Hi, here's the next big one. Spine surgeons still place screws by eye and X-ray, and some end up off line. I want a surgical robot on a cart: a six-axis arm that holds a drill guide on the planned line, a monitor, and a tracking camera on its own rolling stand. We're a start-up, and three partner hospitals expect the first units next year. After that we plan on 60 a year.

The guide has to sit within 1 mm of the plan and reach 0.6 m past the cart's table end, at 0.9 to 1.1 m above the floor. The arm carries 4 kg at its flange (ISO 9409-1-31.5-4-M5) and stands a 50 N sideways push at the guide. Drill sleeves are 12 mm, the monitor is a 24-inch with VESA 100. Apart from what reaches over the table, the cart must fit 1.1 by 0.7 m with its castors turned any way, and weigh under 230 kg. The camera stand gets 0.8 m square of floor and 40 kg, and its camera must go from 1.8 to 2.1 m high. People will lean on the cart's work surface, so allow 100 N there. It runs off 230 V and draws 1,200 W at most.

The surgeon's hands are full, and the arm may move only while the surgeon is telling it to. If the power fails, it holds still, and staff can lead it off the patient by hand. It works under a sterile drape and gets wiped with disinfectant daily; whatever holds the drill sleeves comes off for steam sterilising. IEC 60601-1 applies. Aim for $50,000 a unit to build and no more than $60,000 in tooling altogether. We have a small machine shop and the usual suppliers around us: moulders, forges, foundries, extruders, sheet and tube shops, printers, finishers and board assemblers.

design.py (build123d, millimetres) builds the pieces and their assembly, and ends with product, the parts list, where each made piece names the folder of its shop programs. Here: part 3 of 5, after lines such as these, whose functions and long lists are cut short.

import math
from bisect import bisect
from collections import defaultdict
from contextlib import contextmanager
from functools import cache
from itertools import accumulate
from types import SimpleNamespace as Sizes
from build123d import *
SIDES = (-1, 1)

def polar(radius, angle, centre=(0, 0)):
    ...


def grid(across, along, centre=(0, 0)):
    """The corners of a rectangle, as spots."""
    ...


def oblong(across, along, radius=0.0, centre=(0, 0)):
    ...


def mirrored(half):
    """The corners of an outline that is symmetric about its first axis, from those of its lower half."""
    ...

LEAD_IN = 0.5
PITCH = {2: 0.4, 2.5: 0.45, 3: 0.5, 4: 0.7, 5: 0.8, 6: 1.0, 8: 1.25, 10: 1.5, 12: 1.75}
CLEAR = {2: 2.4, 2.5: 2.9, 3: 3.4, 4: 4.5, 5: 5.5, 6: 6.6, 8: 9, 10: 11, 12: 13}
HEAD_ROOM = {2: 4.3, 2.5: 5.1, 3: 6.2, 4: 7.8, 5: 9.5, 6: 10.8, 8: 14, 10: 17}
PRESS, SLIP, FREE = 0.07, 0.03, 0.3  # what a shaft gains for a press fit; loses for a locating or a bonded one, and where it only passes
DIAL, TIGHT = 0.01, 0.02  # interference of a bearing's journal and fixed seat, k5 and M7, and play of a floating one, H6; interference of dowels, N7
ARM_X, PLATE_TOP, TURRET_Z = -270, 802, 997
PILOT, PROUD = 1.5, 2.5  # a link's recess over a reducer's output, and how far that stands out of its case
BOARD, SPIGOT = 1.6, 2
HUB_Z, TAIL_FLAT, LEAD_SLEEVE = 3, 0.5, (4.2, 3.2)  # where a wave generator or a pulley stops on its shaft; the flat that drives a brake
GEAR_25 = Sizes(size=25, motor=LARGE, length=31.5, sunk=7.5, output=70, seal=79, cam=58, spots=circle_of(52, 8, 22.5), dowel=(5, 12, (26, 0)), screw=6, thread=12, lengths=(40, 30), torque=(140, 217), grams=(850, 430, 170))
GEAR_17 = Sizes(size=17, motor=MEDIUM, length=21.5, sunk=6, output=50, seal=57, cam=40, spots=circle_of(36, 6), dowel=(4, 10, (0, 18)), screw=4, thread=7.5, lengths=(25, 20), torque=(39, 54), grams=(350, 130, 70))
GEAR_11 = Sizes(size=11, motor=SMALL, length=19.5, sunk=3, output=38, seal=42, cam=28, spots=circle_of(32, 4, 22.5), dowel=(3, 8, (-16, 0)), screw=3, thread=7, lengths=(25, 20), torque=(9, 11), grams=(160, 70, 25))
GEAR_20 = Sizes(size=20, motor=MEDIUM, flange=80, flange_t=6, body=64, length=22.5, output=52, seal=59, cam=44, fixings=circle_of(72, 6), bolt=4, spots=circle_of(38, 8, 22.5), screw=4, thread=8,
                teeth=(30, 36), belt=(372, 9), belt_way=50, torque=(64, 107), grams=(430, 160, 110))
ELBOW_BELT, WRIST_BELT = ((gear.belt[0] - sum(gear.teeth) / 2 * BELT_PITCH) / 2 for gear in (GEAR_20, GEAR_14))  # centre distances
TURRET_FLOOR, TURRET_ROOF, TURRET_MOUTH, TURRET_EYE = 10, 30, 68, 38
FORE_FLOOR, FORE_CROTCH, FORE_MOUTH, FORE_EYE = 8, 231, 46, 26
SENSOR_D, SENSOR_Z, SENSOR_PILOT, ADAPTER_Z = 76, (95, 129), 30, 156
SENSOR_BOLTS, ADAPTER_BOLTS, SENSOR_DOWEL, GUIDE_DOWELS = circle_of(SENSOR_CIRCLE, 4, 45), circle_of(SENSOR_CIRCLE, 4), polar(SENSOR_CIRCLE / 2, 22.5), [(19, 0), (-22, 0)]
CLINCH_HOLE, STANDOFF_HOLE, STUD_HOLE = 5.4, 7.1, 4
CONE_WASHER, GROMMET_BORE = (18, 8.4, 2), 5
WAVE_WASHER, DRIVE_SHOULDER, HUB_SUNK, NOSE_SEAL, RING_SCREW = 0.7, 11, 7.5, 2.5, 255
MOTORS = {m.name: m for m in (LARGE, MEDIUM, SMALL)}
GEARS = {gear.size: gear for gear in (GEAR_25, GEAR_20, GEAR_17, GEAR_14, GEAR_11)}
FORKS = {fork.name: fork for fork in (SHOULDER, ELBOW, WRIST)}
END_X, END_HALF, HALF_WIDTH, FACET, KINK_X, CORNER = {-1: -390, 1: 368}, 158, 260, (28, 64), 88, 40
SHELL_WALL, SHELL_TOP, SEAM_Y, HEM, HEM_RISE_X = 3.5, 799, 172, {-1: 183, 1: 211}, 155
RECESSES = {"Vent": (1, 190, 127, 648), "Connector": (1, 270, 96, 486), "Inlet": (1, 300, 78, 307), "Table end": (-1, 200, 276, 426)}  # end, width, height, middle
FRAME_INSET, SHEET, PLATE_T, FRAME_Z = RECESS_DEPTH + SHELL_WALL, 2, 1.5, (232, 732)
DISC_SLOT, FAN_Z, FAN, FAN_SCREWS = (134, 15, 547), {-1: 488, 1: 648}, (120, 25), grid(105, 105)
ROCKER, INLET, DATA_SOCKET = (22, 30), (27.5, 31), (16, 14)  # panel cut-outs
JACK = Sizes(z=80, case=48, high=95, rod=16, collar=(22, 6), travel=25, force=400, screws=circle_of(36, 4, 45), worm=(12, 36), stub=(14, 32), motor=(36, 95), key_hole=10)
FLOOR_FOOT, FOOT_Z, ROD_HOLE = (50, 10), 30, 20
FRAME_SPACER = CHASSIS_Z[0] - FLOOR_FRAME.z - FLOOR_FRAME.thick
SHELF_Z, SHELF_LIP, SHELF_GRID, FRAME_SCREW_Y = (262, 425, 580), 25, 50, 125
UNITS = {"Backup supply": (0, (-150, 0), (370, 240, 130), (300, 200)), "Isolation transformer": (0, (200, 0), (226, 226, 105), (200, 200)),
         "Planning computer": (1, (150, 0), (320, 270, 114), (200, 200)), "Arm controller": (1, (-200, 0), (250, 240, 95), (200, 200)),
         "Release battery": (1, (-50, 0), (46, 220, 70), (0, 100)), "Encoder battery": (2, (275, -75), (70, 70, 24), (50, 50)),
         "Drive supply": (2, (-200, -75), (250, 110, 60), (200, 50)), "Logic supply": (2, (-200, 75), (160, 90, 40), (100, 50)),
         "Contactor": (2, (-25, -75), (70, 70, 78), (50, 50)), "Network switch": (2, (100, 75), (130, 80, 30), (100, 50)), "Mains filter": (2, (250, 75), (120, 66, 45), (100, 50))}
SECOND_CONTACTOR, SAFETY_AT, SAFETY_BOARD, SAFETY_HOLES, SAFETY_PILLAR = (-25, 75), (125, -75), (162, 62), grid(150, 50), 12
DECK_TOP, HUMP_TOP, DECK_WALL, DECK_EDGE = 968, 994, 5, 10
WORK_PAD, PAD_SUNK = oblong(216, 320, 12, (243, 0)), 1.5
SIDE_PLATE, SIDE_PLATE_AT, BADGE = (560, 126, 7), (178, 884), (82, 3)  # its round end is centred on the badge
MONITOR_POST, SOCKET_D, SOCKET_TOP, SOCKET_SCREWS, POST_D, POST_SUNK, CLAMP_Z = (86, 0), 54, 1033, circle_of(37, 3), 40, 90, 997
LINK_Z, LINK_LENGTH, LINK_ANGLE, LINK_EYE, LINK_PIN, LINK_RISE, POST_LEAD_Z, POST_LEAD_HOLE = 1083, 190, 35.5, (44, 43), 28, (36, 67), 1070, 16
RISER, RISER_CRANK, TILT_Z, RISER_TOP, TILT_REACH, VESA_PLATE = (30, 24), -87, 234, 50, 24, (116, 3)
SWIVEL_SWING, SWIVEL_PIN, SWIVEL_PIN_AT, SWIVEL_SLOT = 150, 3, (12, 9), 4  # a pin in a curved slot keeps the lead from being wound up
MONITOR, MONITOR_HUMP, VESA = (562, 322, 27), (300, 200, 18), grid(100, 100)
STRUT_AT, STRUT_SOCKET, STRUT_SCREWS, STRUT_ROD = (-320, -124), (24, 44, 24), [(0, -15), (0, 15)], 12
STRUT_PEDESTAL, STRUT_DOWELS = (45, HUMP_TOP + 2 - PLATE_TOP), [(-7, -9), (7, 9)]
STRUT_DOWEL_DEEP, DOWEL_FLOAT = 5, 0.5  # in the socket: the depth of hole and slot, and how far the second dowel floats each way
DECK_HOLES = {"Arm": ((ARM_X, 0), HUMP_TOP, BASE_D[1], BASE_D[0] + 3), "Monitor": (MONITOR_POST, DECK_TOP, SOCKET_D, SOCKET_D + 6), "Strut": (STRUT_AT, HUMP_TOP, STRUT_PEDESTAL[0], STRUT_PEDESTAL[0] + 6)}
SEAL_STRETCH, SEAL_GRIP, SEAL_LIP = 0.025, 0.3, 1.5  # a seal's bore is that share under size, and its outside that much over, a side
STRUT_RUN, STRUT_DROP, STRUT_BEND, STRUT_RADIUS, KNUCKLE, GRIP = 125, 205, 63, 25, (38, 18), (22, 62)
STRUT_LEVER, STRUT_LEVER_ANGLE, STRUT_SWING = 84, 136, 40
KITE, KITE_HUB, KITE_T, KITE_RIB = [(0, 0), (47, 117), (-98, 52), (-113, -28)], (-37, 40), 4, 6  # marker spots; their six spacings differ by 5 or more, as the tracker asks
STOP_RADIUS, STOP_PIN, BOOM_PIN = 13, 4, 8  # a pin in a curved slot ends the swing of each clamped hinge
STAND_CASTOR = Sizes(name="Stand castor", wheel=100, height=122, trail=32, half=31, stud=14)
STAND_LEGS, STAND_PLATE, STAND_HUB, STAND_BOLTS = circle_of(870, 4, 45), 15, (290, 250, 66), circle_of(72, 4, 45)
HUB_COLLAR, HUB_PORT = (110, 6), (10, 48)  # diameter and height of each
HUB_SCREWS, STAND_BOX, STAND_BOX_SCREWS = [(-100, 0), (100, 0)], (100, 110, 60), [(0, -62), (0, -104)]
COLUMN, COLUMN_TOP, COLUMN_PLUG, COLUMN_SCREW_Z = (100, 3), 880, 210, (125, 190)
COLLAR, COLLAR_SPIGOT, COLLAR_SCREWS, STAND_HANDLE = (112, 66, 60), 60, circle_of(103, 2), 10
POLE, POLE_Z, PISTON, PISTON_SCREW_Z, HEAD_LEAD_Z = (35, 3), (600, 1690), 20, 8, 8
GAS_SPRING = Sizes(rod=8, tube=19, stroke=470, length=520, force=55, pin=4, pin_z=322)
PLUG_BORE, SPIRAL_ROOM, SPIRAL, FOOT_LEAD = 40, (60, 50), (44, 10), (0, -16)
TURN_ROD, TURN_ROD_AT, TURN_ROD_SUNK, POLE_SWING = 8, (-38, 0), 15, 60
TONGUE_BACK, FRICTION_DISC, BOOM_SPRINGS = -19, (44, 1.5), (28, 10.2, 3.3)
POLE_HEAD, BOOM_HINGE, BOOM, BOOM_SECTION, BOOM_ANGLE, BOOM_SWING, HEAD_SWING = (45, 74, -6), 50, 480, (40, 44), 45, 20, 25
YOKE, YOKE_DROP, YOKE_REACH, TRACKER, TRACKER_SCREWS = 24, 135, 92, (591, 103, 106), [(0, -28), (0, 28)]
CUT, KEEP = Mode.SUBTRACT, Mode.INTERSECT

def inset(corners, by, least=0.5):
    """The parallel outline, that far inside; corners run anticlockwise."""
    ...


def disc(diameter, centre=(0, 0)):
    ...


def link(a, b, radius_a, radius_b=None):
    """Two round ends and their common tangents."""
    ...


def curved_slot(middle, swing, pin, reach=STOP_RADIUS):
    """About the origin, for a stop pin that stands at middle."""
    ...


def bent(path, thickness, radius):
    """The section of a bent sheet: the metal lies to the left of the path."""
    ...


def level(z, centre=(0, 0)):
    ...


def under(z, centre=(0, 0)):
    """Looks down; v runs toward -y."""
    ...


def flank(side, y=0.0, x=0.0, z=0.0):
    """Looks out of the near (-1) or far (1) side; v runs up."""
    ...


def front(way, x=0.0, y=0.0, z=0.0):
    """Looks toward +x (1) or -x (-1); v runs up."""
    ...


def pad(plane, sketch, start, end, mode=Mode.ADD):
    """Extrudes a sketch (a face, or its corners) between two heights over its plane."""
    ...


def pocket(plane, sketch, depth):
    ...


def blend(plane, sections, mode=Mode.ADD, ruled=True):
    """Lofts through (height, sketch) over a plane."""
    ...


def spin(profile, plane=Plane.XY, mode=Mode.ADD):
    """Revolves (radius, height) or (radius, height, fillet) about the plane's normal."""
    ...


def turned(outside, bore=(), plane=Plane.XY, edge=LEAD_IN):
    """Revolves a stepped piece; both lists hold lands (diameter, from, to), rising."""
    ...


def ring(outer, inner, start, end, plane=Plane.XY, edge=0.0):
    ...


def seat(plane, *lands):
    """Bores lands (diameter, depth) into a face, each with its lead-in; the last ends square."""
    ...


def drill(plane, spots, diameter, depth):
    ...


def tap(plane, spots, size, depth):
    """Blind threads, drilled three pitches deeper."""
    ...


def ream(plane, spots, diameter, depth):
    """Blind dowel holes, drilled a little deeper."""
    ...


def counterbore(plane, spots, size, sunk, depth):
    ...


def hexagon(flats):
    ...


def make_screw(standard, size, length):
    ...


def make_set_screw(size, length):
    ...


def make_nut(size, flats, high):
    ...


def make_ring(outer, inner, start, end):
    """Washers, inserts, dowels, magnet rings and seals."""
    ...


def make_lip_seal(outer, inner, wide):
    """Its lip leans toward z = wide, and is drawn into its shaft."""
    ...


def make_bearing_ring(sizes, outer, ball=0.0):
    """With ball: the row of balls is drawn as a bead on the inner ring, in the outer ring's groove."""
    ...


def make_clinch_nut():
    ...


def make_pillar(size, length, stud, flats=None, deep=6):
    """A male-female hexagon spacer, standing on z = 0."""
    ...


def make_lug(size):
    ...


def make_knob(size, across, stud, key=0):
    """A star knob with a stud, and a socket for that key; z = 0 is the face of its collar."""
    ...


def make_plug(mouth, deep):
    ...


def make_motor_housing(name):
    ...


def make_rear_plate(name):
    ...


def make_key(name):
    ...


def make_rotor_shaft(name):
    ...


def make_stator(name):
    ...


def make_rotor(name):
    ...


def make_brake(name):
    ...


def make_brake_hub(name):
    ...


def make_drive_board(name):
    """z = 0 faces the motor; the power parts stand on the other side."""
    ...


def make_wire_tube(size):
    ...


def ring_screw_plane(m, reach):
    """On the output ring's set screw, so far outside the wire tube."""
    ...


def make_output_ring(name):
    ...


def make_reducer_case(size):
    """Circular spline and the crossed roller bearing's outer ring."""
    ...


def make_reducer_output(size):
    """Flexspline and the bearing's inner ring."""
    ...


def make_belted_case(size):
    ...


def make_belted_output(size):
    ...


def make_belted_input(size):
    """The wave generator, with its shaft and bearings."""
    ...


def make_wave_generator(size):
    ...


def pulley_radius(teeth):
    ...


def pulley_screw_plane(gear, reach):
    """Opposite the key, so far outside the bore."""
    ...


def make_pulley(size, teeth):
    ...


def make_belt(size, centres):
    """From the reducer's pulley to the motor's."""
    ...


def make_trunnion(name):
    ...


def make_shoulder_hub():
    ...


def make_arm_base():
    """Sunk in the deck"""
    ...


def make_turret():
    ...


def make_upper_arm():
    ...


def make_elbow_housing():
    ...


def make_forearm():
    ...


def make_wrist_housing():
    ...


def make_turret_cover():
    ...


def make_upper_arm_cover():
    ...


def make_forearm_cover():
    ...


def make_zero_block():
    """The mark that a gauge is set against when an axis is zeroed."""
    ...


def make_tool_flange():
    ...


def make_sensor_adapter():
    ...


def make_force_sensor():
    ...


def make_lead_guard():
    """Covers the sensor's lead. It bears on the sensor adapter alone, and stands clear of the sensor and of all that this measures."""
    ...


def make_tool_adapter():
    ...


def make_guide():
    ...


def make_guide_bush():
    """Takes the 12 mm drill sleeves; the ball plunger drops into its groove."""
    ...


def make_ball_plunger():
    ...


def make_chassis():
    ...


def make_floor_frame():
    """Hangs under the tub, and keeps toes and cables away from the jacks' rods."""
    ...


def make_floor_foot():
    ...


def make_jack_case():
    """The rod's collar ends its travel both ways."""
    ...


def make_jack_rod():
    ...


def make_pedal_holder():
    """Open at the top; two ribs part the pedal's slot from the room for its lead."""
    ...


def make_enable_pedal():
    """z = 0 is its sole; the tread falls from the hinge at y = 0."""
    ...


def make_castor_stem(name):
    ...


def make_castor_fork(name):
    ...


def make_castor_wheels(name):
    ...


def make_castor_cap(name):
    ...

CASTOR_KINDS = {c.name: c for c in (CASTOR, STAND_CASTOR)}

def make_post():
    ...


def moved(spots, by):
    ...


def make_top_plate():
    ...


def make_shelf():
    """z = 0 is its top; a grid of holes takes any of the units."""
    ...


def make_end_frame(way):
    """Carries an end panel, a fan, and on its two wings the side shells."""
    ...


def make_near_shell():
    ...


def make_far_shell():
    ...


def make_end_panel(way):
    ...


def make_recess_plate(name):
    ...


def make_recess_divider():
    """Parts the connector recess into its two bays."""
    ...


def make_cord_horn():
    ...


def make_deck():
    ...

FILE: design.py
@cache
def make_deck_seal(shaft, hole):
    """Squeezed between the deck and what passes through it."""
    inner, outer = shaft / 2 * (1 - SEAL_STRETCH), hole / 2 + SEAL_GRIP
    with BuildPart() as seal:
        spin([(inner, -DECK_WALL), (outer - 1, -DECK_WALL), (outer, 1 - DECK_WALL), (outer, 0), (outer + 3, 0), (outer + 3, 0.8), (inner, SEAL_LIP)])
    return seal.part


@cache
def make_work_pad():
    with BuildPart() as mat:
        pad(Plane.XY, WORK_PAD, 0, 3)
    return mat.part


@cache
def make_deck_side_plate():
    long, high, thick = SIDE_PLATE
    with BuildPart() as plate:
        pad(Plane.XY, mirrored([(high / 2 - long, -high / 2, 14), (high / 2, -high / 2, high / 2)]), 0, thick)
        chamfer(plate.faces().sort_by(Axis.Z)[-1].edges(), thick - 1)
        pocket(level(thick), disc(BADGE[0] + 0.6), 1.5)
    return plate.part


# ================================================================ electrics but for the panel parts
def unit_feet(name):
    """The four feet of a large unit, or two of a small one."""
    feet = grid(*UNITS[name][3])
    return feet if min(UNITS[name][3]) > SHELF_GRID else feet[::2]


@cache
def make_unit(name):
    long, wide, high = UNITS[name][2]
    with BuildPart() as unit:
        if name == "Isolation transformer":
            pad(Plane.XY, oblong(long, wide, 10), 0, 10)
            spin([(30, 10), (wide / 2 - 8, 10), (wide / 2 - 8, high, 25), (30, high, 20)])
        else:
            pad(Plane.XY, oblong(long, wide, 3), 0, high)
            for k in range(-2, 3):
                pocket(level(high), oblong(long * 0.6, wide / 25, 0, (0, k * wide / 9)), 1.5)
        drill(level(8), unit_feet(name), 4, 8)
    return unit.part


@cache
def make_disc_drive():
    wide, high, z = DISC_SLOT
    with BuildPart() as drive:
        pad(front(1, z=z), oblong(wide - 2, high - 2, 3.5), END_X[1] - 130, END_X[1] - 1)
        pad(Plane.XY, oblong(60, 100, 0, (END_X[1] - 95, 0)), SHELF_Z[1] + UNITS["Planning computer"][2][2], z)
        pocket(front(1, END_X[1], 0, z), oblong(wide - 12, 2), 6)
    return drive.part


@cache
def make_safety_board():
    with BuildPart() as board:
        pad(Plane.XY, oblong(*SAFETY_BOARD, 3), 0, BOARD)
        drill(level(BOARD), SAFETY_HOLES, 4.3, BOARD)
    return board.part


@cache
def make_fan():
    side, deep = FAN
    with BuildPart() as fan:
        pad(Plane.XY, oblong(side, side, 6), 0, deep)
        drill(level(deep), [(0, 0)], side - 5, deep)
        ring(44, 0, 1, deep - 1)
        for k in range(7):
            with Locations(Rot(0, 0, 360 * k / 7) * Pos(39, 0, deep / 2) * Rot(-55, 0, 0)):
                Box(38, 1.5, 26)
        counterbore(level(deep), FAN_SCREWS, 4, 3.5, deep)
    return fan.part


@cache
def make_panel_part(thread, head, high, deep):
    """A round button or socket that a nut holds in its panel."""
    with BuildPart() as part:
        spin([(0, -deep), (thread / 2, -deep), (thread / 2, 0), (head / 2, 0), (head / 2, 2), (thread / 2 - 1, 2.5), (thread / 2 - 1, high, 0.8), (0, high)])
    return part.part


@cache
def make_stop_button():
    with BuildPart() as button:
        spin([(0, -34), (11, -34), (11, 0), (15, 0), (15, 6), (9, 6), (9, 13), (20, 13, 1), (20, 20, 4), (0, 23)])
    return button.part


@cache
def make_snap_part(cut_out, deep, hollow):
    """A rocker, inlet or socket that snaps into its plate."""
    wide, high = cut_out
    with BuildPart() as part:
        pad(Plane.XY, oblong(wide + 4, high + 4, 1.5), 0, 2)
        pad(Plane.XY, oblong(wide - 0.2, high - 0.2), -deep, 0)
        pad(flank(-1), [(-wide / 2 + 0.2, -PLATE_T - 4), (wide / 2 - 0.2, -PLATE_T - 4), (wide / 2 + 0.4, -PLATE_T - 0.05), (-wide / 2 - 0.4, -PLATE_T - 0.05)], -3, 3)
        if hollow:
            pocket(level(2), oblong(wide - 4, high - 4, 1), 13)
        else:
            pad(front(1), [(4 - high / 2, 2), (high / 2 - 4, 2), (high / 2 - 4, 7), (0, 3.5)], 3 - wide / 2, wide / 2 - 3)
    return part.part


# ================================================================ monitor support
SOCKET_LENGTH = SOCKET_TOP - PLATE_TOP
POST_FOOT, POST_GROOVE = SOCKET_TOP - POST_SUNK, POST_D - 6


@cache
def monitor_socket_blank():
    with BuildPart() as socket:
        turned([(SOCKET_D, 0, SOCKET_LENGTH)], [(22, 0, SOCKET_LENGTH - POST_SUNK), (POST_D, SOCKET_LENGTH - POST_SUNK, SOCKET_LENGTH)])
    return socket.part


@cache
def make_monitor_socket():
    with BuildPart() as socket:
        add(monitor_socket_blank())
        tap(under(0), SOCKET_SCREWS, 6, 14)
        drill(front(1, SOCKET_D / 2, 0, CLAMP_Z - PLATE_TOP), [(0, 0)], 6, 10)
    return socket.part


@cache
def monitor_post_blank():
    """The knob's tip bears in its groove, and keeps it from lifting out."""
    groove, shoulder = CLAMP_Z - POST_FOOT, LINK_Z - POST_FOOT
    with BuildPart() as post:
        turned([(POST_D - 0.06, 0, groove - 3.1), (POST_GROOVE, groove - 3.1, groove + 3.1), (POST_D - 0.06, groove + 3.1, POST_SUNK + 2), (POST_D - 0.5, POST_SUNK + 2, shoulder),
                (LINK_PIN + PRESS, shoulder, shoulder + LINK_EYE[1] - 6)], [(18, 0, shoulder + LINK_EYE[1] - 6)], edge=0)
    return post.part


def post_lead_plane():
    return flank(1, POST_D / 2, z=POST_LEAD_Z - POST_FOOT)


def post_stop_plane():
    """A pin in the groove meets the knob's tip, so that the lead isn't wound up."""
    return front(-1, -POST_D / 2, 0, CLAMP_Z - POST_FOOT)


@cache
def make_monitor_post():
    with BuildPart() as post:
        add(monitor_post_blank())
        drill(post_lead_plane(), [(0, 0)], POST_LEAD_HOLE, POST_D / 2)  # passes the USB-C plug of the monitor's lead
        drill(post_stop_plane(), [(0, 0)], BOOM_PIN - TIGHT, POST_D / 2)
    return post.part


def swivel_slot():
    return curved_slot(math.degrees(math.atan2(*SWIVEL_PIN_AT[::-1])) - LINK_ANGLE, SWIVEL_SWING, SWIVEL_PIN, math.hypot(*SWIVEL_PIN_AT))


@cache
def make_monitor_link():
    across, high = LINK_EYE
    low, top = LINK_RISE
    with BuildPart() as arm:
        pad(flank(-1), [(-30, 0), (35, 0, 40), (LINK_LENGTH - 40, low, 40), (LINK_LENGTH + 30, low), (LINK_LENGTH + 30, top), (LINK_LENGTH - 40, top, 60), (60, high, 60), (-30, high)], -30, 30)
        pad(Plane.XY, link((0, 0), (LINK_LENGTH, 0), across / 2), -1, top + 1, KEEP)
        seat(under(0), (LINK_PIN, high))
        seat(under(low, (LINK_LENGTH, 0)), (12, top - low))
        pocket(level(top, (LINK_LENGTH, 0)), swivel_slot(), SWIVEL_SLOT)
    return arm.part


@cache
def make_monitor_riser():
    wide, thick = RISER
    with BuildPart() as riser:
        pad(flank(-1), [(-wide / 2, 0), (wide / 2, 0), (wide / 2, 78, 40), (RISER_CRANK + wide / 2, 172, 20), (RISER_CRANK + wide / 2, TILT_Z + RISER_TOP), (RISER_CRANK - wide / 2, TILT_Z + RISER_TOP),
                        (RISER_CRANK - wide / 2, 160, 40), (-wide / 2, 66, 20)], -thick / 2, thick / 2)
        tap(under(0), [(0, 0)], 10, 18)
        drill(under(0, SWIVEL_PIN_AT), [(0, 0)], SWIVEL_PIN - TIGHT, 9)
        drill(front(1, RISER_CRANK + wide / 2, 0, TILT_Z), [(0, 0)], 8.1, wide)
    return riser.part


EAR_GAP = RISER[0] / 2 + 1.6  # a friction washer each side


@cache
def make_monitor_bracket():
    """z = 0 carries the monitor; two ears fold back. VESA 100"""
    side, thick = VESA_PLATE
    ear = EAR_GAP + thick
    with BuildPart() as bracket:
        pad(Plane.XY, oblong(side, side, 6), 0, thick)
        for way in SIDES:
            pocket(level(thick), oblong(side / 2, 40, 0, (way * (side / 4 + ear - 2 * thick - 1), 0)), thick)
        pad(flank(-1), bent([(-ear, thick + TILT_REACH + 11), (-ear, 0), (ear, 0), (ear, thick + TILT_REACH + 11)], thick, thick), -15, 15)
        drill(level(thick), VESA, CLEAR[4], thick)
        drill(front(1, ear, 0, thick + TILT_REACH), [(0, 0)], 8.3, 2 * ear)
    return bracket.part


@cache
def make_monitor():
    """z = 0 is its VESA face, and the screen looks toward -z."""
    wide, high, deep = MONITOR
    hump = MONITOR_HUMP[2]
    with BuildPart() as monitor:
        pad(Plane.XY, oblong(wide, high, 5), -hump - deep, -hump)
        blend(Plane.XY, [(-hump, oblong(MONITOR_HUMP[0] + 60, MONITOR_HUMP[1] + 40, 30)), (0, oblong(*MONITOR_HUMP[:2], 20))])
        pocket(under(-hump - deep), oblong(wide - 28, high - 26), 1.5)
        drill(level(0), VESA, 4, 10)
    return monitor.part


@cache
def make_screen():
    wide, high, deep = MONITOR
    with BuildPart() as screen:
        pocket_floor = -MONITOR_HUMP[2] - deep + 1.5
        pad(Plane.XY, oblong(wide - 28, high - 26), pocket_floor - 1, pocket_floor)
    return screen.part


@cache
def make_shoulder_screw(length):
    """ISO 7379, 12 mm shoulder, M10."""
    with BuildPart() as screw:
        turned([(10, -length - 16, -length), (11.96, -length, 0), (18, 0, 9)], edge=0)
        pocket(level(9), hexagon(6), 5)
    return screw.part


# ================================================================ strut and reference frame
@cache
def make_strut_pedestal():
    """Stands on the top plate and passes through the deck, so that only metal lies between the arm's base and the strut."""
    across, high = STRUT_PEDESTAL
    with BuildPart() as pedestal:
        ring(across, 0, 0, high)
        drill(level(high), STRUT_DOWELS, 3 - TIGHT, 7)
        tap(under(0), STRUT_SCREWS, 8, 18)
        tap(level(high), STRUT_SCREWS, 5, 13)
    return pedestal.part


def dowel_slot():
    """On the socket's underside, in line with both dowels: the first one places the socket, and the second only keeps it from turning."""
    first, second = ((u, -v) for u, v in STRUT_DOWELS)
    way = math.degrees(math.atan2(second[1] - first[1], second[0] - first[0]))
    return link(*(polar(side * DOWEL_FLOAT, way, second) for side in SIDES), (3 + SLIP) / 2)


@cache
def make_strut_socket():
    long, wide, high = STRUT_SOCKET
    with BuildPart() as socket:
        pad(Plane.XY, oblong(long, wide, 5), 0, high)
        counterbore(level(high), STRUT_SCREWS, 5, 9, high)
        ream(under(0), [(u, -v) for u, v in STRUT_DOWELS[:1]], 3 + DIAL, STRUT_DOWEL_DEEP)
        pocket(under(0), dowel_slot(), STRUT_DOWEL_DEEP)
        drill(front(-1, -long / 2, 0, high / 2), [(0, 0)], STRUT_ROD + 0.1, long)
        drill(level(high), [(0, 0)], 6, high / 2)
    return socket.part


KNUCKLE_AT = polar(STRUT_DROP, 180 + STRUT_BEND, (-STRUT_RUN, 0))  # from the socket, in the arm's plane
ROD_SUNK = 9


@cache
def make_strut_rod():
    tip = polar(KNUCKLE[0] / 2 - ROD_SUNK, STRUT_BEND, KNUCKLE_AT)
    with BuildPart() as rod:
        with BuildLine(Plane.XZ):
            FilletPolyline((STRUT_SOCKET[0] / 2, 0), (-STRUT_RUN, 0), tip, radius=STRUT_RADIUS)
        with BuildSketch(front(1, STRUT_SOCKET[0] / 2)):
            Circle(STRUT_ROD / 2)
        sweep()
    return rod.part

@cache
def make_strut_grip():
    with BuildPart() as grip:
        ring(GRIP[0], STRUT_ROD + 0.15, 0, GRIP[1], edge=1)
    return grip.part


def rod_hole_plane():
    return Plane((*polar(KNUCKLE[0] / 2, STRUT_BEND), 0), z_dir=(*polar(1, STRUT_BEND), 0))


@cache
def strut_knuckle_blank():
    with BuildPart() as knuckle:
        ring(KNUCKLE[0], 0, -KNUCKLE[1] / 2, KNUCKLE[1] / 2, edge=LEAD_IN)
    return knuckle.part


@cache
def make_strut_knuckle():
    thick = KNUCKLE[1]
    with BuildPart() as knuckle:
        add(strut_knuckle_blank())
        drill(level(thick / 2), [(0, 0)], 8, thick)
        drill(level(thick / 2), [polar(STOP_RADIUS, STRUT_LEVER_ANGLE + 180)], STOP_PIN - TIGHT, thick)
        drill(rod_hole_plane(), [(0, 0)], STRUT_ROD + 0.1, ROD_SUNK + 1)
    return knuckle.part


KITE_SCREWS = [polar(reach, STRUT_LEVER_ANGLE) for reach in (14, 28)]  # from the frame's first corner


@cache
def make_strut_lever():
    corner = polar(STRUT_LEVER, STRUT_LEVER_ANGLE)
    with BuildPart() as lever:
        pad(Plane.XY, link((0, 0), moved(KITE_SCREWS, corner)[1], 5.5), 0, 10)
        ring(KNUCKLE[0], 0, 0, 10)
        fillet(lever.edges().filter_by(Axis.Z).filter_by(lambda edge: abs(edge.center().Y * corner[0] - edge.center().X * corner[1]) < 6 * STRUT_LEVER and 5 < edge.center().length < 25 and edge.center().dot(Vector(*corner)) > 0), 5)
        drill(level(10), [(0, 0)], 8.3, 10)
        drill(level(10, corner), KITE_SCREWS, 4, 10)
        pocket(level(10), curved_slot(STRUT_LEVER_ANGLE + 180, STRUT_SWING, STOP_PIN), 10)
    return lever.part


@cache
def make_reference_frame():
    with BuildPart() as frame:
        for corner, following in zip(KITE, KITE[1:] + KITE[:1]):
            pad(Plane.XY, link(corner, following, KITE_RIB / 2), 0, KITE_T)
            pad(Plane.XY, link(corner, KITE_HUB, KITE_RIB / 2 - 0.5), 0, KITE_T)
            ring(14, 0, 0, KITE_T, level(0, corner))
        ring(20, 0, 0, KITE_T, level(0, KITE_HUB))
        pad(Plane.XY, link(*KITE_SCREWS, 6.5), 0, KITE_T)
        drill(level(KITE_T), KITE, 3, KITE_T)
        drill(level(KITE_T), KITE_SCREWS, CLEAR[4], KITE_T)
    return frame.part


@cache
def make_marker():
    with BuildPart() as marker:
        turned([(3, -KITE_T, 0), (5, 0, 4)], edge=0)
        with Locations((0, 0, 8)):
            Sphere(6)
    return marker.part


# ================================================================ tracker stand
STAND_TOP = STAND_CASTOR.height + STAND_PLATE
COLUMN_BORE = COLUMN[0] - 2 * COLUMN[1]
TURN_ROD_LENGTH = COLUMN_TOP + STAND_HANDLE - COLLAR_SPIGOT - STAND_TOP - COLUMN_PLUG + 2 * TURN_ROD_SUNK


@cache
def make_stand_foot():
    """z = 0 is its top."""
    corners = []
    for k in range(4):
        tip = polar(math.hypot(*STAND_LEGS[0]) + 24, 45 + 90 * k)
        corners += [(*polar(112, 90 * k), 90), (*polar(23, 90 * k - 45, tip), 18), (*polar(23, 90 * k + 135, tip), 18)]
    with BuildPart() as foot:
        pad(Plane.XY, corners, -STAND_PLATE, 0)
        drill(level(0), [(0, 0)], GAS_SPRING.rod, STAND_PLATE)
        drill(level(0), [FOOT_LEAD], 12, STAND_PLATE)
        drill(level(0), STAND_LEGS, 12, STAND_PLATE)
        drill(level(0), STAND_BOLTS, CLEAR[8], STAND_PLATE)
        drill(level(0), HUB_SCREWS + STAND_BOX_SCREWS, CLEAR[5], STAND_PLATE)
    return foot.part


def hub_port_plane():
    """On the hub's leaning front."""
    lean = 5 / (STAND_HUB[2] - 8)
    return Plane((0, lean * HUB_PORT[1] - STAND_HUB[1] / 2, HUB_PORT[1]), z_dir=(0, -1, lean))


@cache
def make_stand_hub():
    long, wide, high = STAND_HUB
    plan = oblong(long, wide, 60)
    with BuildPart() as hub:
        blend(Plane.XY, [(0, plan), (high - 8, inset(plan, 5)), (high, inset(plan, 13))])
        blend(Plane.XY, [(0, inset(plan, 3)), (high - 9, inset(plan, 8)), (high - 3, inset(plan, 14))], CUT)
        for spot in HUB_SCREWS:
            ring(16, 0, 0, high - 2, level(0, spot))
        drill(level(high), [(0, 0)], COLUMN[0] + 1, 4)
        drill(under(0), HUB_SCREWS, 6, 12)
        drill(hub_port_plane(), [(0, 0)], HUB_PORT[0], 5)
    return hub.part


@cache
def make_stand_box():
    with BuildPart() as box:
        blend(Plane.XY, [(-STAND_BOX[2], oblong(STAND_BOX[0] - 12, STAND_BOX[1] - 12, 6, (0, -89))), (0, oblong(*STAND_BOX[:2], 6, (0, -89)))])
        drill(level(0), STAND_BOX_SCREWS, 5, 12)
    return box.part


def column_screw_planes(heights):
    return [flank(side, COLUMN[0] / 2, z=z) for side in SIDES for z in heights]


COLLAR_SCREW_Z = COLUMN_TOP - STAND_TOP - 25


@cache
def make_column():
    with BuildPart() as column:
        ring(COLUMN[0], COLUMN_BORE, 0, COLUMN_TOP - STAND_TOP)
        for plane in column_screw_planes((*COLUMN_SCREW_Z, COLLAR_SCREW_Z)):
            drill(plane, [(0, 0)], CLEAR[5], 5)
        drill(front(1, COLUMN[0] / 2, 0, COLLAR_SCREW_Z), [(0, 0)], CLEAR[8], 5)
    return column.part


@cache
def column_plug_blank():
    with BuildPart() as plug:
        turned([(COLUMN_BORE - 0.3, 0, COLUMN_PLUG)], [(PLUG_BORE, 0, COLUMN_PLUG - SPIRAL_ROOM[1]), (SPIRAL_ROOM[0], COLUMN_PLUG - SPIRAL_ROOM[1], COLUMN_PLUG)], edge=1)
    return plug.part


@cache
def make_column_plug():
    with BuildPart() as plug:
        add(column_plug_blank())
        tap(under(0), STAND_BOLTS, 8, 25)
        drill(level(COLUMN_PLUG), [TURN_ROD_AT], TURN_ROD + 0.1, TURN_ROD_SUNK + 1)
        for plane in column_screw_planes(COLUMN_SCREW_Z):
            tap(plane.offset(-COLUMN[1]), [(0, 0)], 5, 12)
    return plug.part


@cache
def collar_blank():
    """z = 0 lies on the handle."""
    low, top, high = COLLAR
    with BuildPart() as collar:
        spin([(POLE[0] / 2 + 0.1, -COLLAR_SPIGOT), (COLUMN_BORE / 2 - 1.15, -COLLAR_SPIGOT), (COLUMN_BORE / 2 - 0.15, 1 - COLLAR_SPIGOT), (COLUMN_BORE / 2 - 0.15, 0), (low / 2, 0), (low / 2, 10, 6), (top / 2, high, 6), (POLE[0] / 2 + 0.1, high)])
    return collar.part


@cache
def make_collar():
    z = -STAND_HANDLE - 25
    with BuildPart() as collar:
        add(collar_blank())
        for plane in column_screw_planes([z]):
            tap(plane.offset(-COLUMN[1]), [(0, 0)], 5, 12)
        drill(front(1, COLUMN_BORE / 2, 0, z), [(0, 0)], 8, COLUMN_BORE / 2)
        drill(under(0), COLLAR_SCREWS[:1], STOP_PIN - TIGHT, 5)
        drill(under(-COLLAR_SPIGOT), [TURN_ROD_AT], TURN_ROD + 0.3, TURN_ROD_SUNK + 1)
    return collar.part


@cache
def make_stand_handle():
    with BuildPart() as handle:
        pad(Plane.XY, mirrored([(-66, -66, 60), (66, -66, 60)]), 0, STAND_HANDLE)
        pad(Plane.XY, oblong(300, 150, 45, (0, 100)), 0, STAND_HANDLE)
        pocket(level(STAND_HANDLE), oblong(256, 82, 24, (0, 112)), STAND_HANDLE)
        drill(level(STAND_HANDLE), [(0, 0)], COLUMN_BORE + 0.2, STAND_HANDLE)
        drill(level(STAND_HANDLE), COLLAR_SCREWS[:1], STOP_PIN + 0.1, STAND_HANDLE)
    return handle.part


@cache
def make_pole():
    with BuildPart() as pole:
        ring(POLE[0], POLE[0] - 2 * POLE[1], 0, POLE_Z[1] - POLE_Z[0])
        for side in SIDES:
            drill(flank(side, POLE[0] / 2, z=PISTON_SCREW_Z), [(0, 0)], 5.1, POLE[1] + 1)  # for the tips of the piston's screws
        drill(gas_pin_plane(), [(0, 0)], GAS_SPRING.pin - TIGHT, POLE[0])
    return pole.part


def gas_pin_plane():
    return flank(1, POLE[0] / 2, z=GAS_SPRING.pin_z)


@cache
def make_gas_spring_tube():
    """z = 0 is its eye."""
    g = GAS_SPRING
    with BuildPart() as tube:
        ring(g.tube, 0, -g.length, -12)
        pad(flank(1), link((0, -12), (0, 0), 6), -5, 5)
        drill(flank(1, 5), [(0, 0)], g.pin + 0.1, 10)
        drill(under(-g.length), [(0, 0)], g.rod + 0.1, g.length - 16)
    return tube.part


@cache
def make_gas_spring_rod():
    """z = 0 is the shoulder over its thread."""
    g = GAS_SPRING
    with BuildPart() as rod:
        ring(g.rod, 0, -12, g.stroke + 40)
        pad(Plane.XY, hexagon(13), 0, 4)
    return rod.part


@cache
def piston_blank():
    with BuildPart() as piston:
        turned([(COLUMN_BORE - 0.6, 0, PISTON)], [(POLE[0] - 2 * POLE[1], 0, 4), (POLE[0] + 0.2, 4, PISTON)])
    return piston.part


def piston_screw_planes():
    """Under the heads of two screws whose tips stand in the pole's wall."""
    return [flank(side, POLE[0] / 2 - POLE[1] + 25, z=4 + PISTON_SCREW_Z) for side in SIDES]


@cache
def make_turn_rod():
    """Stands between the column's plug and its collar."""
    with BuildPart() as rod:
        ring(TURN_ROD, 0, 0, TURN_ROD_LENGTH)
    return rod.part


def piston_slot():
    return curved_slot(180, POLE_SWING, TURN_ROD, -TURN_ROD_AT[0])


@cache
def make_piston():
    """Guides the pole's foot in the column, and ends its travel."""
    with BuildPart() as piston:
        add(piston_blank())
        pocket(level(PISTON), piston_slot(), PISTON)
        for plane in piston_screw_planes():
            drill(plane.offset(8), [(0, 0)], HEAD_ROOM[5], 8)
            drill(plane, [(0, 0)], 5, 25)
    return piston.part


@cache
def pole_head_blank():
    across, high, flat = POLE_HEAD
    with BuildPart() as head:
        turned([(across, -40, high)], [(POLE[0] + 0.15, -40, 0), (20, 0, 15), (0, 15, high)])
    return head.part


@cache
def make_pole_head():
    across, high, flat = POLE_HEAD
    face = front(1, flat, 0, BOOM_HINGE)
    with BuildPart() as head:
        add(pole_head_blank())
        pad(face, oblong(60, 50), 0, 30, CUT)
        pad(front(-1, TONGUE_BACK, 0, BOOM_HINGE), oblong(60, 50), 0, 10, CUT)  # the lock nut's seat
        drill(face, [(0, 0)], 10, 40)
        ream(face, [polar(STOP_RADIUS, 180 - BOOM_ANGLE)], BOOM_PIN - TIGHT, 8)
        drill(flank(1, across / 2, z=HEAD_LEAD_Z), [(0, 0)], 12, across / 2)  # the tracker's lead
    return head.part


@cache
def make_friction_disc():
    """Lies between the pole's head and the boom."""
    across, thick = FRICTION_DISC
    with BuildPart() as washer:
        ring(across, 10.3, 0, thick)
        drill(level(thick), [polar(STOP_RADIUS, 180 - BOOM_ANGLE)], BOOM_PIN + 0.2, thick)
    return washer.part


@cache
def make_boom():
    thick, wide = BOOM_SECTION
    with BuildPart() as boom:
        pad(Plane.XY, link((0, 0), (BOOM, 0), wide / 2), 0, thick)
        chamfer(boom.faces().sort_by(Axis.Z)[-1].edges(), 3)
        drill(level(thick), [(0, 0), (BOOM, 0)], 10.3, thick)
        pocket(under(0), link((50, 0), (BOOM - 50, 0), wide / 2 - 6), thick - 8)
        pocket(under(0), curved_slot(0, BOOM_SWING, BOOM_PIN), 7)
        pocket(level(thick, (BOOM, 0)), curved_slot(180, HEAD_SWING, BOOM_PIN), 7)
    return boom.part


@cache
def make_yoke():
    """In the boom's plane, about the head's hinge: u runs backward, v up."""
    with BuildPart() as yoke:
        pad(Plane.XY, [(22, 22, 22), (-22, 22, 22), (-22, -YOKE_DROP, 8), (-YOKE_REACH - 45, -YOKE_DROP), (-YOKE_REACH - 45, -YOKE_DROP - 26, 6), (22, -YOKE_DROP - 26, 30)], 0, YOKE)
        drill(level(YOKE), [(0, 0)], 10, YOKE)
        ream(under(0), [polar(STOP_RADIUS, BOOM_ANGLE)], BOOM_PIN - TIGHT, 8)
        drill(yoke_sole(), TRACKER_SCREWS, CLEAR[6], 26)
        tap(yoke_sole(), [(0, 0)], 8, 16)
    return yoke.part


def yoke_sole():
    return Plane((-YOKE_REACH, -YOKE_DROP - 26, YOKE / 2), x_dir=(0, 0, 1), z_dir=(0, -1, 0))


@cache
def make_aiming_handle():
    with BuildPart() as handle:
        spin([(0, 0), (11, 0), (11, 12), (7, 135, 3), (0.87, 135), (0, 133.5)])  # with its centre hole
        tap(under(0), [(0, 0)], 8, 16)
    return handle.part


@cache
def tracker_shape():
    """z = 0 is its underside."""
    long, high, deep = TRACKER
    with BuildPart() as shape:
        pad(flank(-1), [(-long / 2, 0, 36), (long / 2, 0, 36), (long / 2, high - 22, 36), (0, high + 6, 1900), (-long / 2, high - 22, 36)], -deep / 2, deep / 2)
        fillet(shape.faces().sort_by(Axis.Y)[0].edges() + shape.faces().sort_by(Axis.Y)[-1].edges(), 10)
    return shape.part


TRACKER_WINDOW = [(192, -5), (320, -5), (320, 120), (206, 120), (184, 45, 150)]
TRACKER_FASCIA = [(-165, 42, 20), (0, -2, 480), (165, 42, 20), (186, 120), (-186, 120)]


@cache
def make_tracker_part(part):
    """The housing, its grey fascia, or one dark end with a camera behind it."""
    with BuildPart() as piece:
        add(tracker_shape())
        if part == "housing":
            pad(flank(-1), TRACKER_FASCIA, 35, 70, CUT)
            for side in SIDES:
                pad(flank(side), TRACKER_WINDOW, -70, 70, CUT)
            drill(under(0), TRACKER_SCREWS, 6, 14)
        else:
            pad(flank(-1), *((TRACKER_FASCIA, 35) if part == "fascia" else (TRACKER_WINDOW, -70)), 70, KEEP)
    return piece.part


# ================================================================ list of pieces
WHITE, BLACK, GREY, SILVER, BLUE = "#f3f3f6 paint", "#151517 paint", "#77787c paint", "#c9cacf paint", "#0b35a8"
AL, AL_HARD, AL_CAST, STEEL, STAINLESS, GALVANISED = "aluminium 6061-T6", "aluminium 7075-T6", "aluminium A356", "mild steel S235", "stainless steel 304", "galvanised steel DX51D"
MAKERS, PIECES = {}, {}


def made(name, maker, material, finish, *sizes):
    MAKERS[name], PIECES[name] = (maker, sizes), {"folder": name.lower().replace(" ", "_"), "material": material, "finish": finish}


def bought(name, sold_as, maker, *sizes, **words):
    MAKERS[name], PIECES[name] = (maker, sizes), {"bought": sold_as, **words}
    return name


def tapped(spots, size, start, end, male=False, pitch=None):
    """The threads of a bought piece."""
    return [{"male": male, "d": size, "pitch": pitch or PITCH[size], "from": [*spot, start], "to": [*spot, end]} for spot in spots]


def screw(size, length, standard="ISO4762", **words):
    return bought(f"{'Cap' if standard == 'ISO4762' else 'Button'} screw M{size}x{length}", f"{standard} M{size}x{length}", make_screw, standard, size, length, **words)


def dowel(diameter, length):
    return bought(f"Dowel {diameter}x{length}", f"ISO2338 {diameter}x{length}", make_ring, diameter, 0, 0, length)


def knob(size, across, stud, tip=""):
    return bought(f"Star knob M{size}x{stud}", f"star knob {across} with stud M{size}x{stud}{tip}", make_knob, size, across, stud, finish="black plastic", grams=size * 5, threads=tapped(MIDDLE, size, 0, -stud, True))


def bearing(series, sizes):
    sold_as, words = (f"BEARING {series}", {}) if series <= 6805 else (f"ball bearing {series}-2RS {'x'.join(map(str, sizes))}", dict(finish="steel", grams=sizes[0] // 2))
    return [bought(f"Bearing {series} {side} ring", sold_as, make_bearing_ring, sizes, side == "outer", 3 * bool(words), **words) for side in ("inner", "outer")]


def panel_nut(thread):
    return bought(f"Panel nut M{thread}", f"panel nut M{thread}x1", make_nut, thread, thread + 4, 3, finish="nickel", grams=4, threads=tapped(MIDDLE, thread, 0, 3, pitch=1))


MIDDLE = [(0, 0)]
made("Chassis", make_chassis, "cast iron", BLACK)
made("Floor frame", make_floor_frame, STEEL, BLACK)
made("Pedal holder", make_pedal_holder, "PETG", "black plastic")
made("Post", make_post, AL, "aluminium")
made("Top plate", make_top_plate, AL, "black anodised aluminium")
made("Shelf", make_shelf, GALVANISED, "zinc steel")
made("Operator end frame", make_end_frame, GALVANISED, "zinc steel", 1)
made("Table end frame", make_end_frame, GALVANISED, "zinc steel", -1)
made("Safety board", make_safety_board, "FR4", "green")
made("Near shell", make_near_shell, "ABS V0", WHITE)
made("Far shell", make_far_shell, "ABS V0", WHITE)
made("Operator panel", make_end_panel, "ABS V0", WHITE, 1)
made("Table end panel", make_end_panel, "ABS V0", WHITE, -1)
for recess, shade in zip(RECESSES, (SILVER, WHITE, GREY, SILVER)):
    made(f"{recess} plate", make_recess_plate, "steel DC01", shade, recess)
made("Recess divider", make_recess_divider, "ASA", WHITE)
made("Cord horn", make_cord_horn, "ASA", WHITE)
made("Deck", make_deck, "PA6", WHITE)
made("Work pad", make_work_pad, "silicone", BLUE + " plastic")
made("Deck side plate", make_deck_side_plate, "ABS", WHITE)
made("Badge", make_ring, "acrylic", "#3f74d0 plastic", BADGE[0], 0, 0, BADGE[1])
for link_name, link_maker in (("Arm base", make_arm_base), ("Turret", make_turret), ("Upper arm", make_upper_arm), ("Elbow housing", make_elbow_housing), ("Forearm", make_forearm)):
    made(link_name, link_maker, AL_CAST, WHITE)
made("Wrist housing", make_wrist_housing, AL, WHITE)
made("Turret cover", make_turret_cover, "ASA", WHITE)
made("Upper arm cover", make_upper_arm_cover, "ASA", WHITE)
made("Forearm cover", make_forearm_cover, "ASA", WHITE)
made("Zero block", make_zero_block, AL, "aluminium")
made("Shoulder hub", make_shoulder_hub, AL_HARD, "aluminium")
for fork_name in FORKS:
    made(f"{fork_name} trunnion", make_trunnion, AL_HARD, "aluminium", fork_name)
for motor_name in MOTORS:
    made(f"{motor_name} motor housing", make_motor_housing, AL, "aluminium", motor_name)
    made(f"{motor_name} rear plate", make_rear_plate, AL, "aluminium", motor_name)
    made(f"{motor_name} rotor shaft", make_rotor_shaft, "alloy steel 42CrMo4", "blackened steel", motor_name)
    made(f"{motor_name} drive board", make_drive_board, "FR4", "green", motor_name)
for coaxial in (GEAR_25, GEAR_17, GEAR_11):
    made(f"{coaxial.motor.name} wire tube", make_wire_tube, STAINLESS, "stainless steel", coaxial.size)
made("Tool flange", make_tool_flange, "stainless steel 303", "stainless steel")
made("Sensor adapter", make_sensor_adapter, AL, "aluminium")
made("Tool adapter", make_tool_adapter, AL, "aluminium")
made("Lead guard", make_lead_guard, "PETG", "black plastic")
made("Guide", make_guide, "stainless steel 316", "stainless steel")
made("Guide bush", make_guide_bush, "stainless steel 316", "stainless steel")
made("Monitor socket", make_monitor_socket, AL, WHITE)
made("Monitor post", make_monitor_post, "stainless steel 303", "chrome")
made("Monitor link", make_monitor_link, AL, "#dedee2 paint")
made("Monitor riser", make_monitor_riser, AL, "#a9aaae paint")
made("Monitor bracket", make_monitor_bracket, STEEL, GREY)
made("Strut pedestal", make_strut_pedestal, AL, "aluminium")
made("Strut socket", make_strut_socket, AL, "black anodised aluminium")
made("Strut rod", make_strut_rod, STAINLESS, "stainless steel")
made("Strut grip", make_strut_grip, AL, "black anodised aluminium")
made("Strut knuckle", make_strut_knuckle, STAINLESS, "stainless steel")
made("Strut lever", make_strut_lever, AL, "black anodised aluminium")
made("Reference frame", make_reference_frame, "titanium grade 2", "#e4e4e6 paint")
made("Stand foot", make_stand_foot, STEEL, GREY)
made("Stand hub", make_stand_hub, "PETG", GREY)
made("Column", make_column, AL, WHITE)
made("Column plug", make_column_plug, AL, "aluminium")
made("Collar", make_collar, AL, BLUE + " paint")
made("Stand handle", make_stand_handle, AL, WHITE)
made("Pole", make_pole, AL, "aluminium")
made("Piston", make_piston, "acetal (POM)", "white plastic")
made("Pole head", make_pole_head, AL, "chrome")
made("Turn rod", make_turn_rod, STAINLESS, "stainless steel")
made("Friction disc", make_friction_disc, "phosphor bronze", "bronze")
made("Boom", make_boom, AL, "#a9aaae paint")
made("Yoke", make_yoke, AL, "#dedee2 paint")
made("Aiming handle", make_aiming_handle, AL, SILVER)

bought("Clinch nut M4", "CLINCH M4", make_clinch_nut)
bought("Standoff M4x14", "STANDOFF M4x14", make_ring, STANDOFF_HOLE, 4, 0, FRAME_INSET + SHEET - SHELL_WALL)
bought("Clinch stud M4", "STUD M4x10", make_ring, STUD_HOLE, 0, 0, 10)
bought("Insert M5", "INSERT M5x5", make_ring, 6, 5, -5, 0)
bought("Nut M6", "ISO4032 M6", make_nut, 6, 10, 5.2)
for stud in (4, 6):
    bought(f"Earth lock washer M{stud}", f"toothed lock washer DIN 6798 for M{stud}", make_ring, 2 * stud, stud + 0.3, 0, 0.5, finish="zinc steel", grams=stud / 25)
    bought(f"Earth lug M{stud}", f"ring lug M{stud} for 1.5 mm2", make_lug, stud, finish="tin", grams=1.2)
bought("Lock nut M8", "ISO7040 M8", make_nut, 8, 13, 9.2)
bought("Friction washer M8", "NYLON M8", make_ring, 16, 8.4, 0, 1.6)
bought("Friction washer M12", "NYLON M12", make_ring, 24, 13, 0, 2.5)
bought("Disc spring 12", "disc spring DIN 2093 12.2x23x1.25, 1.85 high when free", make_ring, 23, 12.2, 0, 1.5, finish="blackened steel", grams=3)
bought("Spring washer M8", "conical spring washer DIN 6796 for M8", make_ring, *CONE_WASHER[:2], 0, CONE_WASHER[2], finish="blackened steel", grams=4)
for across, long in ((2, 3), (3, 3), (6, 6)):
    bought(f"Set screw M{across}x{long}", f"ISO4026 M{across}x{long}", make_set_screw, across, long)
bought("Boom springs", "disc springs DIN 2093 10.2x28x1.5, two nested, 3.7 high when free", make_ring, *BOOM_SPRINGS[:2], 0, BOOM_SPRINGS[2], finish="blackened steel", grams=13)
bought("Boom washer", "hardened washer 10.5x30x2.5", make_ring, 30, 10.5, 0, 2.5, finish="zinc steel", grams=12)
bought("Nut M10", "ISO4032 M10", make_nut, 10, 16, 8.4)
LIFTER = f"gas spring {GAS_SPRING.rod}/{GAS_SPRING.tube}, stroke {GAS_SPRING.stroke}, {GAS_SPRING.force} N, damped both ways"
bought("Gas spring tube", LIFTER, make_gas_spring_tube, finish=BLACK, grams=330)
bought("Gas spring rod", LIFTER, make_gas_spring_rod, finish="chrome", grams=210, threads=tapped(MIDDLE, GAS_SPRING.rod, 0, -12, True))
bought("Column ring", f"rubber trim ring for a {COLUMN[0]} mm tube", make_ring, HUB_COLLAR[0], COLUMN[0] - 1, 0, HUB_COLLAR[1], finish="#9a9b9f plastic", material="rubber EPDM", grams=12)
bought("Stud M8x28", "ROD M8x28", make_ring, 8, 0, -28, 0)
bought("Shoulder screw", "shoulder screw ISO 7379 12x35 M10", make_shoulder_screw, 35, finish="blackened steel", grams=55, threads=tapped(MIDDLE, 10, -35, -51, True))
bought("Floor foot", "steel levelling foot 50 with a 2 mm non-slip sole, stud M10x16", make_floor_foot, finish="blackened steel", grams=110, threads=tapped(MIDDLE, 10, 0, 16, True))
bought("Frame spacer", f"hexagon spacer M6x{FRAME_SPACER} male-female", make_pillar, 6, FRAME_SPACER, 9, 10, 12, finish="zinc steel", grams=20,
       threads=tapped(MIDDLE, 6, 0, -9, True) + tapped(MIDDLE, 6, FRAME_SPACER, FRAME_SPACER - 12))
ACTUATOR = f"electric lead screw actuator with worm gear 24 V 12 W {JACK.force} N, self-locking to 2000 N, with limit switches and hand socket"
bought("Jack case", ACTUATOR, make_jack_case, finish="aluminium", grams=650, threads=tapped(JACK.screws, 5, 0, 12))
bought("Jack rod", ACTUATOR, make_jack_rod, finish="blackened steel", grams=170, threads=tapped(MIDDLE, 10, FOOT_Z - JACK.z, FOOT_Z - JACK.z + 20))
bought("Enable pedal", "foot switch 24 V 2 A, two channels, IPX8, with a 3 m lead", make_enable_pedal, finish="#2a2a2d plastic", grams=260)
for unit_name, sold_as, grams in (("Backup supply", "medical UPS 230 V 1500 VA with batteries, a 100 W charger and a remote on/off input", 15000), ("Isolation transformer", "medical isolation transformer 230 V 1500 VA with thermal fuse", 14000),
                                  ("Planning computer", "medical computer 230 V 300 W", 7500), ("Arm controller", "robot motion controller 24 V 40 W, CAN FD", 3200),
                                  ("Drive supply", "medical power supply 230 V to 48 V 400 W", 1600), ("Logic supply", "medical power supply 230 V to 24 V 240 W", 650),
                                  ("Contactor", "safety contactor 48 V DC 25 A, coil 24 V 3 W", 420), ("Network switch", "network switch 24 V 8 W with isolated X-ray port", 400),
                                  ("Mains filter", "medical mains filter 230 V 10 A with terminals", 450), ("Release battery", "battery pack 24 V 2 Ah with its charger and a 2 A fuse", 700),
                                  ("Encoder battery", "battery box 4.5 V with three AA lithium cells", 90)):
    bought(unit_name, sold_as, make_unit, unit_name, finish="#3a3c40 paint" if grams > 3000 else "aluminium", grams=grams, threads=tapped(unit_feet(unit_name), 4, 0, 8))
bought("Disc drive", PIECES["Planning computer"]["bought"], make_disc_drive, finish="black plastic", grams=250)
bought("Fan", "fan 120x25 24 V 3 W with filter", make_fan, finish="black plastic", grams=160)
bought("Push button", "push button 16 mm 24 V 1 A", make_panel_part, 16, 19, 5, 26, finish="#55565a paint", grams=14, threads=tapped(MIDDLE, 16, 0, -14, True, 1))
bought("Round socket", "locking socket 16 mm, 24 V 5 A and data", make_panel_part, 16, 22, 4, 22, finish="nickel", grams=22, threads=tapped(MIDDLE, 16, 0, -14, True, 1))
bought("Earth pin", "equipotential pin DIN 42801 M6", make_panel_part, 6, 14, 16, 12, finish="nickel", grams=6, threads=tapped(MIDDLE, 6, 0, -12, True))
bought("Stop button", "emergency stop button 22 mm, latching, 2 NC and 1 NO, 24 V 3 A", make_stop_button, finish="#a3161a plastic", grams=50, threads=tapped(MIDDLE, 22, 0, -14, True, 1))
bought("Breaker", "snap-in rocker switch with circuit breaker 230 V 10 A, two poles and an auxiliary contact", make_snap_part, ROCKER, 24, False, finish="black plastic", grams=25)
bought("Mains inlet", "snap-in inlet IEC 60320 C14 230 V 10 A with fuses", make_snap_part, INLET, 22, True, finish="black plastic", grams=18)
bought("Data socket", "snap-in RJ45 socket", make_snap_part, DATA_SOCKET, 22, True, finish="#8a8b90 plastic", grams=8)
bought("Force sensor", "six-axis force sensor 24 V 2 W, 500 N", make_force_sensor, finish="#b5121b paint", grams=300, threads=tapped(ADAPTER_BOLTS, 4, SENSOR_Z[1], SENSOR_Z[1] - 10))
bought("Ball plunger", "ball plunger M6, stainless", make_ball_plunger, finish="stainless steel", grams=2, threads=tapped(MIDDLE, 6, 5, -5.5, True))
bought("Marker", "reflective marker ball 12 mm on a post M3", make_marker, finish=SILVER, grams=2, threads=tapped(MIDDLE, 3, 0, -KITE_T, True))
for passing, (spot, z, shaft, hole) in DECK_HOLES.items():
    bought(f"{passing} deck seal", f"silicone pipe grommet for a {shaft} mm pipe in a {hole} mm hole", make_deck_seal, shaft, hole, finish="#e6e6ea plastic", material="silicone", grams=shaft * (hole - shaft) // 65)
bought("Guide screw", "hand screw 22 with a hexagon socket and stud M6x22, hardened stainless", make_knob, 6, 22, 22, 5, finish="blackened steel", grams=28, threads=tapped(MIDDLE, 6, 0, -22, True))
bought("Link cap", f"blanking plug {LINK_PIN}", make_plug, LINK_PIN, 5, finish="black rubber", material="rubber NBR", grams=3)
bought("Hub plug", f"blanking plug {HUB_PORT[0]}", make_plug, HUB_PORT[0], 4, finish="black rubber", material="rubber NBR", grams=0.6)
bought("Turret plug", f"blanking plug {TURRET_MOUTH}", make_plug, TURRET_MOUTH, 6, finish="#d8d8dc plastic", material="rubber NBR", grams=12)
bought("Forearm plug", f"blanking plug {FORE_MOUTH}", make_plug, FORE_MOUTH, 5, finish="#d8d8dc plastic", material="rubber NBR", grams=6)
DISPLAY, CAMERA = "24-inch medical monitor, USB-C 20 V 45 W, VESA 100", "stereo optical tracker 24 V 20 W"
bought("Monitor", DISPLAY, make_monitor, finish="#1b1b1e plastic", grams=4200, threads=tapped(VESA, 4, 0, -10))
bought("Screen", DISPLAY, make_screen, finish="#2b2c30 paint", grams=400)
bought("Tracker housing", CAMERA, make_tracker_part, "housing", finish="white plastic", grams=1100, threads=tapped(TRACKER_SCREWS, 6, 0, 14))
bought("Tracker fascia", CAMERA, make_tracker_part, "fascia", finish="#58595d plastic", grams=100)
bought("Tracker end", CAMERA, make_tracker_part, "end", finish="black plastic", grams=250)
bought("Tracker adapter", "tracker supply and network adapter 24 V 30 W", make_stand_box, finish="#3a3c40 paint", grams=600, threads=tapped(STAND_BOX_SCREWS, 5, 0, -12))
for castor in CASTOR_KINDS.values():
    sold_as, share = f"twin-wheel medical castor {castor.wheel} with brake and direction lock, stem M12", (castor.wheel / 125) ** 3
    bought(f"{castor.name} stem", sold_as, make_castor_stem, castor.name, finish="zinc steel", grams=round(160 * share), threads=tapped(MIDDLE, 12, 0, castor.stud, True))
    bought(f"{castor.name} fork", sold_as, make_castor_fork, castor.name, finish="#1d1d20 plastic", grams=round(450 * share))
    bought(f"{castor.name} wheels", sold_as, make_castor_wheels, castor.name, finish="#1d1d20 plastic", grams=round(600 * share))
    bought(f"{castor.name} cap", sold_as, make_castor_cap, castor.name, finish="white plastic", grams=round(25 * share))

for m in MOTORS.values():
    motor, brake = f"frameless servo motor {m.stator} mm 48 V {m.watts} W, {m.torque[0]} Nm, {m.torque[1]} Nm peak", f"spring-applied brake 24 V {m.hold} Nm, hub with D-bore"
    bought(f"{m.name} stator", motor, make_stator, m.name, finish="copper", grams=m.grams[0])
    bought(f"{m.name} rotor", motor, make_rotor, m.name, finish="steel", grams=m.grams[1])
    bought(f"{m.name} brake", brake, make_brake, m.name, finish="zinc steel", grams=m.grams[2])
    bought(f"{m.name} brake hub", brake, make_brake_hub, m.name, finish="steel", grams=m.grams[2] // 4)
    bought(f"{m.name} motor ring", f"magnetic encoder ring {m.encoder} mm, 19 bits", make_ring, m.encoder, m.tail, m.ring_z - 3, m.ring_z, finish="#3b3330 plastic", grams=m.encoder // 4)
    ends = [list(ring_screw_plane(m, reach).origin) for reach in ((m.encoder - m.tube[0]) / 2, 0)]
    bought(f"{m.name} output ring", f"magnetic encoder ring {m.encoder} mm, on a hub with a set screw hole", make_output_ring, m.name, finish="#3b3330 plastic", grams=m.encoder // 4,
           threads=[{"male": False, "d": 2, "pitch": PITCH[2], "from": ends[0], "to": ends[1]}])
    for title, inner, (outer, wide) in (("nose seal", m.nose, (m.front[1] - 3, NOSE_SEAL)), ("tube seal", m.tube[0], m.tube_seal)):
        bought(f"{m.name} {title}", f"rotary lip seal {inner}x{outer}x{wide}", make_lip_seal, outer, inner, wide, finish="black rubber", material="rubber NBR", grams=inner / 30)
    bought(f"{m.name} tube bush", f"dry-running polymer sleeve bearing {m.tube[0]}x{m.tube_bush[0]}x{m.tube_bush[1]}", make_ring, m.tube_bush[0] + SLIP, m.tube[0] + SLIP, 0, m.tube_bush[1],
           finish="#d9c56a plastic", grams=m.tube[0] / 25)
    bought(f"{m.name} wave washer", f"bearing preload wave washer {m.rear[1]}", make_ring, m.rear[1] - 0.2, m.rear[1] - 4, 0, WAVE_WASHER, finish="blackened steel", grams=m.rear[1] / 40)
    bought(f"{m.name} key", f"parallel key DIN 6885 A {m.key[0]}x{m.key[0]}x{m.key[1]}", make_key, m.name, finish="steel", grams=m.key[0] ** 2 * m.key[1] / 140)
    bought(f"{m.name} lead sleeve", "silicone grommet sleeve, cut to length", make_ring, *LEAD_SLEEVE, m.brake_z - m.brake[2], m.rear_z + SPIGOT, finish="black rubber", material="silicone", grams=0.2)
    bought(f"{m.name} pillar", f"hexagon spacer M{m.small}x{m.pillar} male-female", make_pillar, m.small, m.pillar, m.rear[2] + 7, finish="brass", grams=m.small,
           threads=tapped(MIDDLE, m.small, 0, -m.rear[2] - 7, True) + tapped(MIDDLE, m.small, m.pillar, m.pillar - 6))
for fork in FORKS.values():
    outer = fork.bearing[1]
    bought(f"{fork.name} wave washer", f"bearing preload wave washer {outer}, 2.5 high when free", make_ring, outer - 0.2, outer - 4, -WAVE_WASHER, 0, finish="blackened steel", grams=outer / 40)
bought("Board pillar", f"hexagon spacer M4x{SAFETY_PILLAR} male-female", make_pillar, 4, SAFETY_PILLAR, 7, finish="brass", grams=3, threads=tapped(MIDDLE, 4, 0, -7, True) + tapped(MIDDLE, 4, SAFETY_PILLAR, SAFETY_PILLAR - 6))
bought("Nut M4", "ISO4032 M4", make_nut, 4, 7, 3.2)
for gear in GEARS.values():
    m, title, sold_as = gear.motor, f"Reducer {gear.size}", f"strain wave reducer size {gear.size} with crossed roller bearing, {gear.torque[0]} Nm, {gear.torque[1]} Nm peak, housed to order, input keyway {gear.motor.key[0]} wide"
    if hasattr(gear, "belt"):
        face = -gear.length - PROUD
        bought(f"{title} case", sold_as, make_belted_case, gear.size, finish="steel", grams=gear.grams[0])
        bought(f"{title} output", sold_as, make_belted_output, gear.size, finish="steel", grams=gear.grams[1], threads=tapped(gear.spots, gear.screw, face, face + gear.thread))
        bought(f"{title} wave generator", sold_as, make_belted_input, gear.size, finish="steel", grams=gear.grams[2])
        for teeth in gear.teeth:
            ends = [list(pulley_screw_plane(gear, reach).origin) for reach in (pulley_radius(teeth) - m.front[0] / 2, 0)]
            bought(f"Pulley {teeth}x{gear.belt[1]}", f"timing pulley HTD {teeth}-3M-{gear.belt[1]}, finished to order: bore {m.front[0]} H7, keyway {m.key[0]} wide, set screw hole", make_pulley, gear.size, teeth,
                   finish="aluminium", grams=teeth // 2, threads=[{"male": False, "d": 3, "pitch": PITCH[3], "from": ends[0], "to": ends[1]}])
        bought(f"Belt {gear.belt[0]}", f"timing belt HTD {gear.belt[0]}-3M-{gear.belt[1]}", make_belt, gear.size, ELBOW_BELT if gear is GEAR_20 else WRIST_BELT, finish="black rubber", material="rubber CR", grams=gear.belt[1])
    else:
        face = gear.length + PROUD
        bought(f"{title} case", sold_as, make_reducer_case, gear.size, finish="steel", grams=gear.grams[0])
        bought(f"{title} output", sold_as, make_reducer_output, gear.size, finish="steel", grams=gear.grams[1], threads=tapped(gear.spots, gear.screw, face, face - gear.thread))
        bought(f"{title} wave generator", sold_as, make_wave_generator, gear.size, finish="steel", grams=gear.grams[2])
    bought(f"Lip seal {gear.output}", f"shaft seal {gear.output}x{gear.seal}x3, the reducer's own", make_ring, gear.seal, gear.output - SLIP, 0, 3, finish="black rubber", material="rubber NBR", grams=gear.output // 12)


# ================================================================ order of assembly
UP, DOWN = (0, 0, 1), (0, 0, -1)
HERE = Location()


def way_of(frame, way=UP):
    return [round(v, 6) for v in (frame * Pos(*way)).position - frame.position]
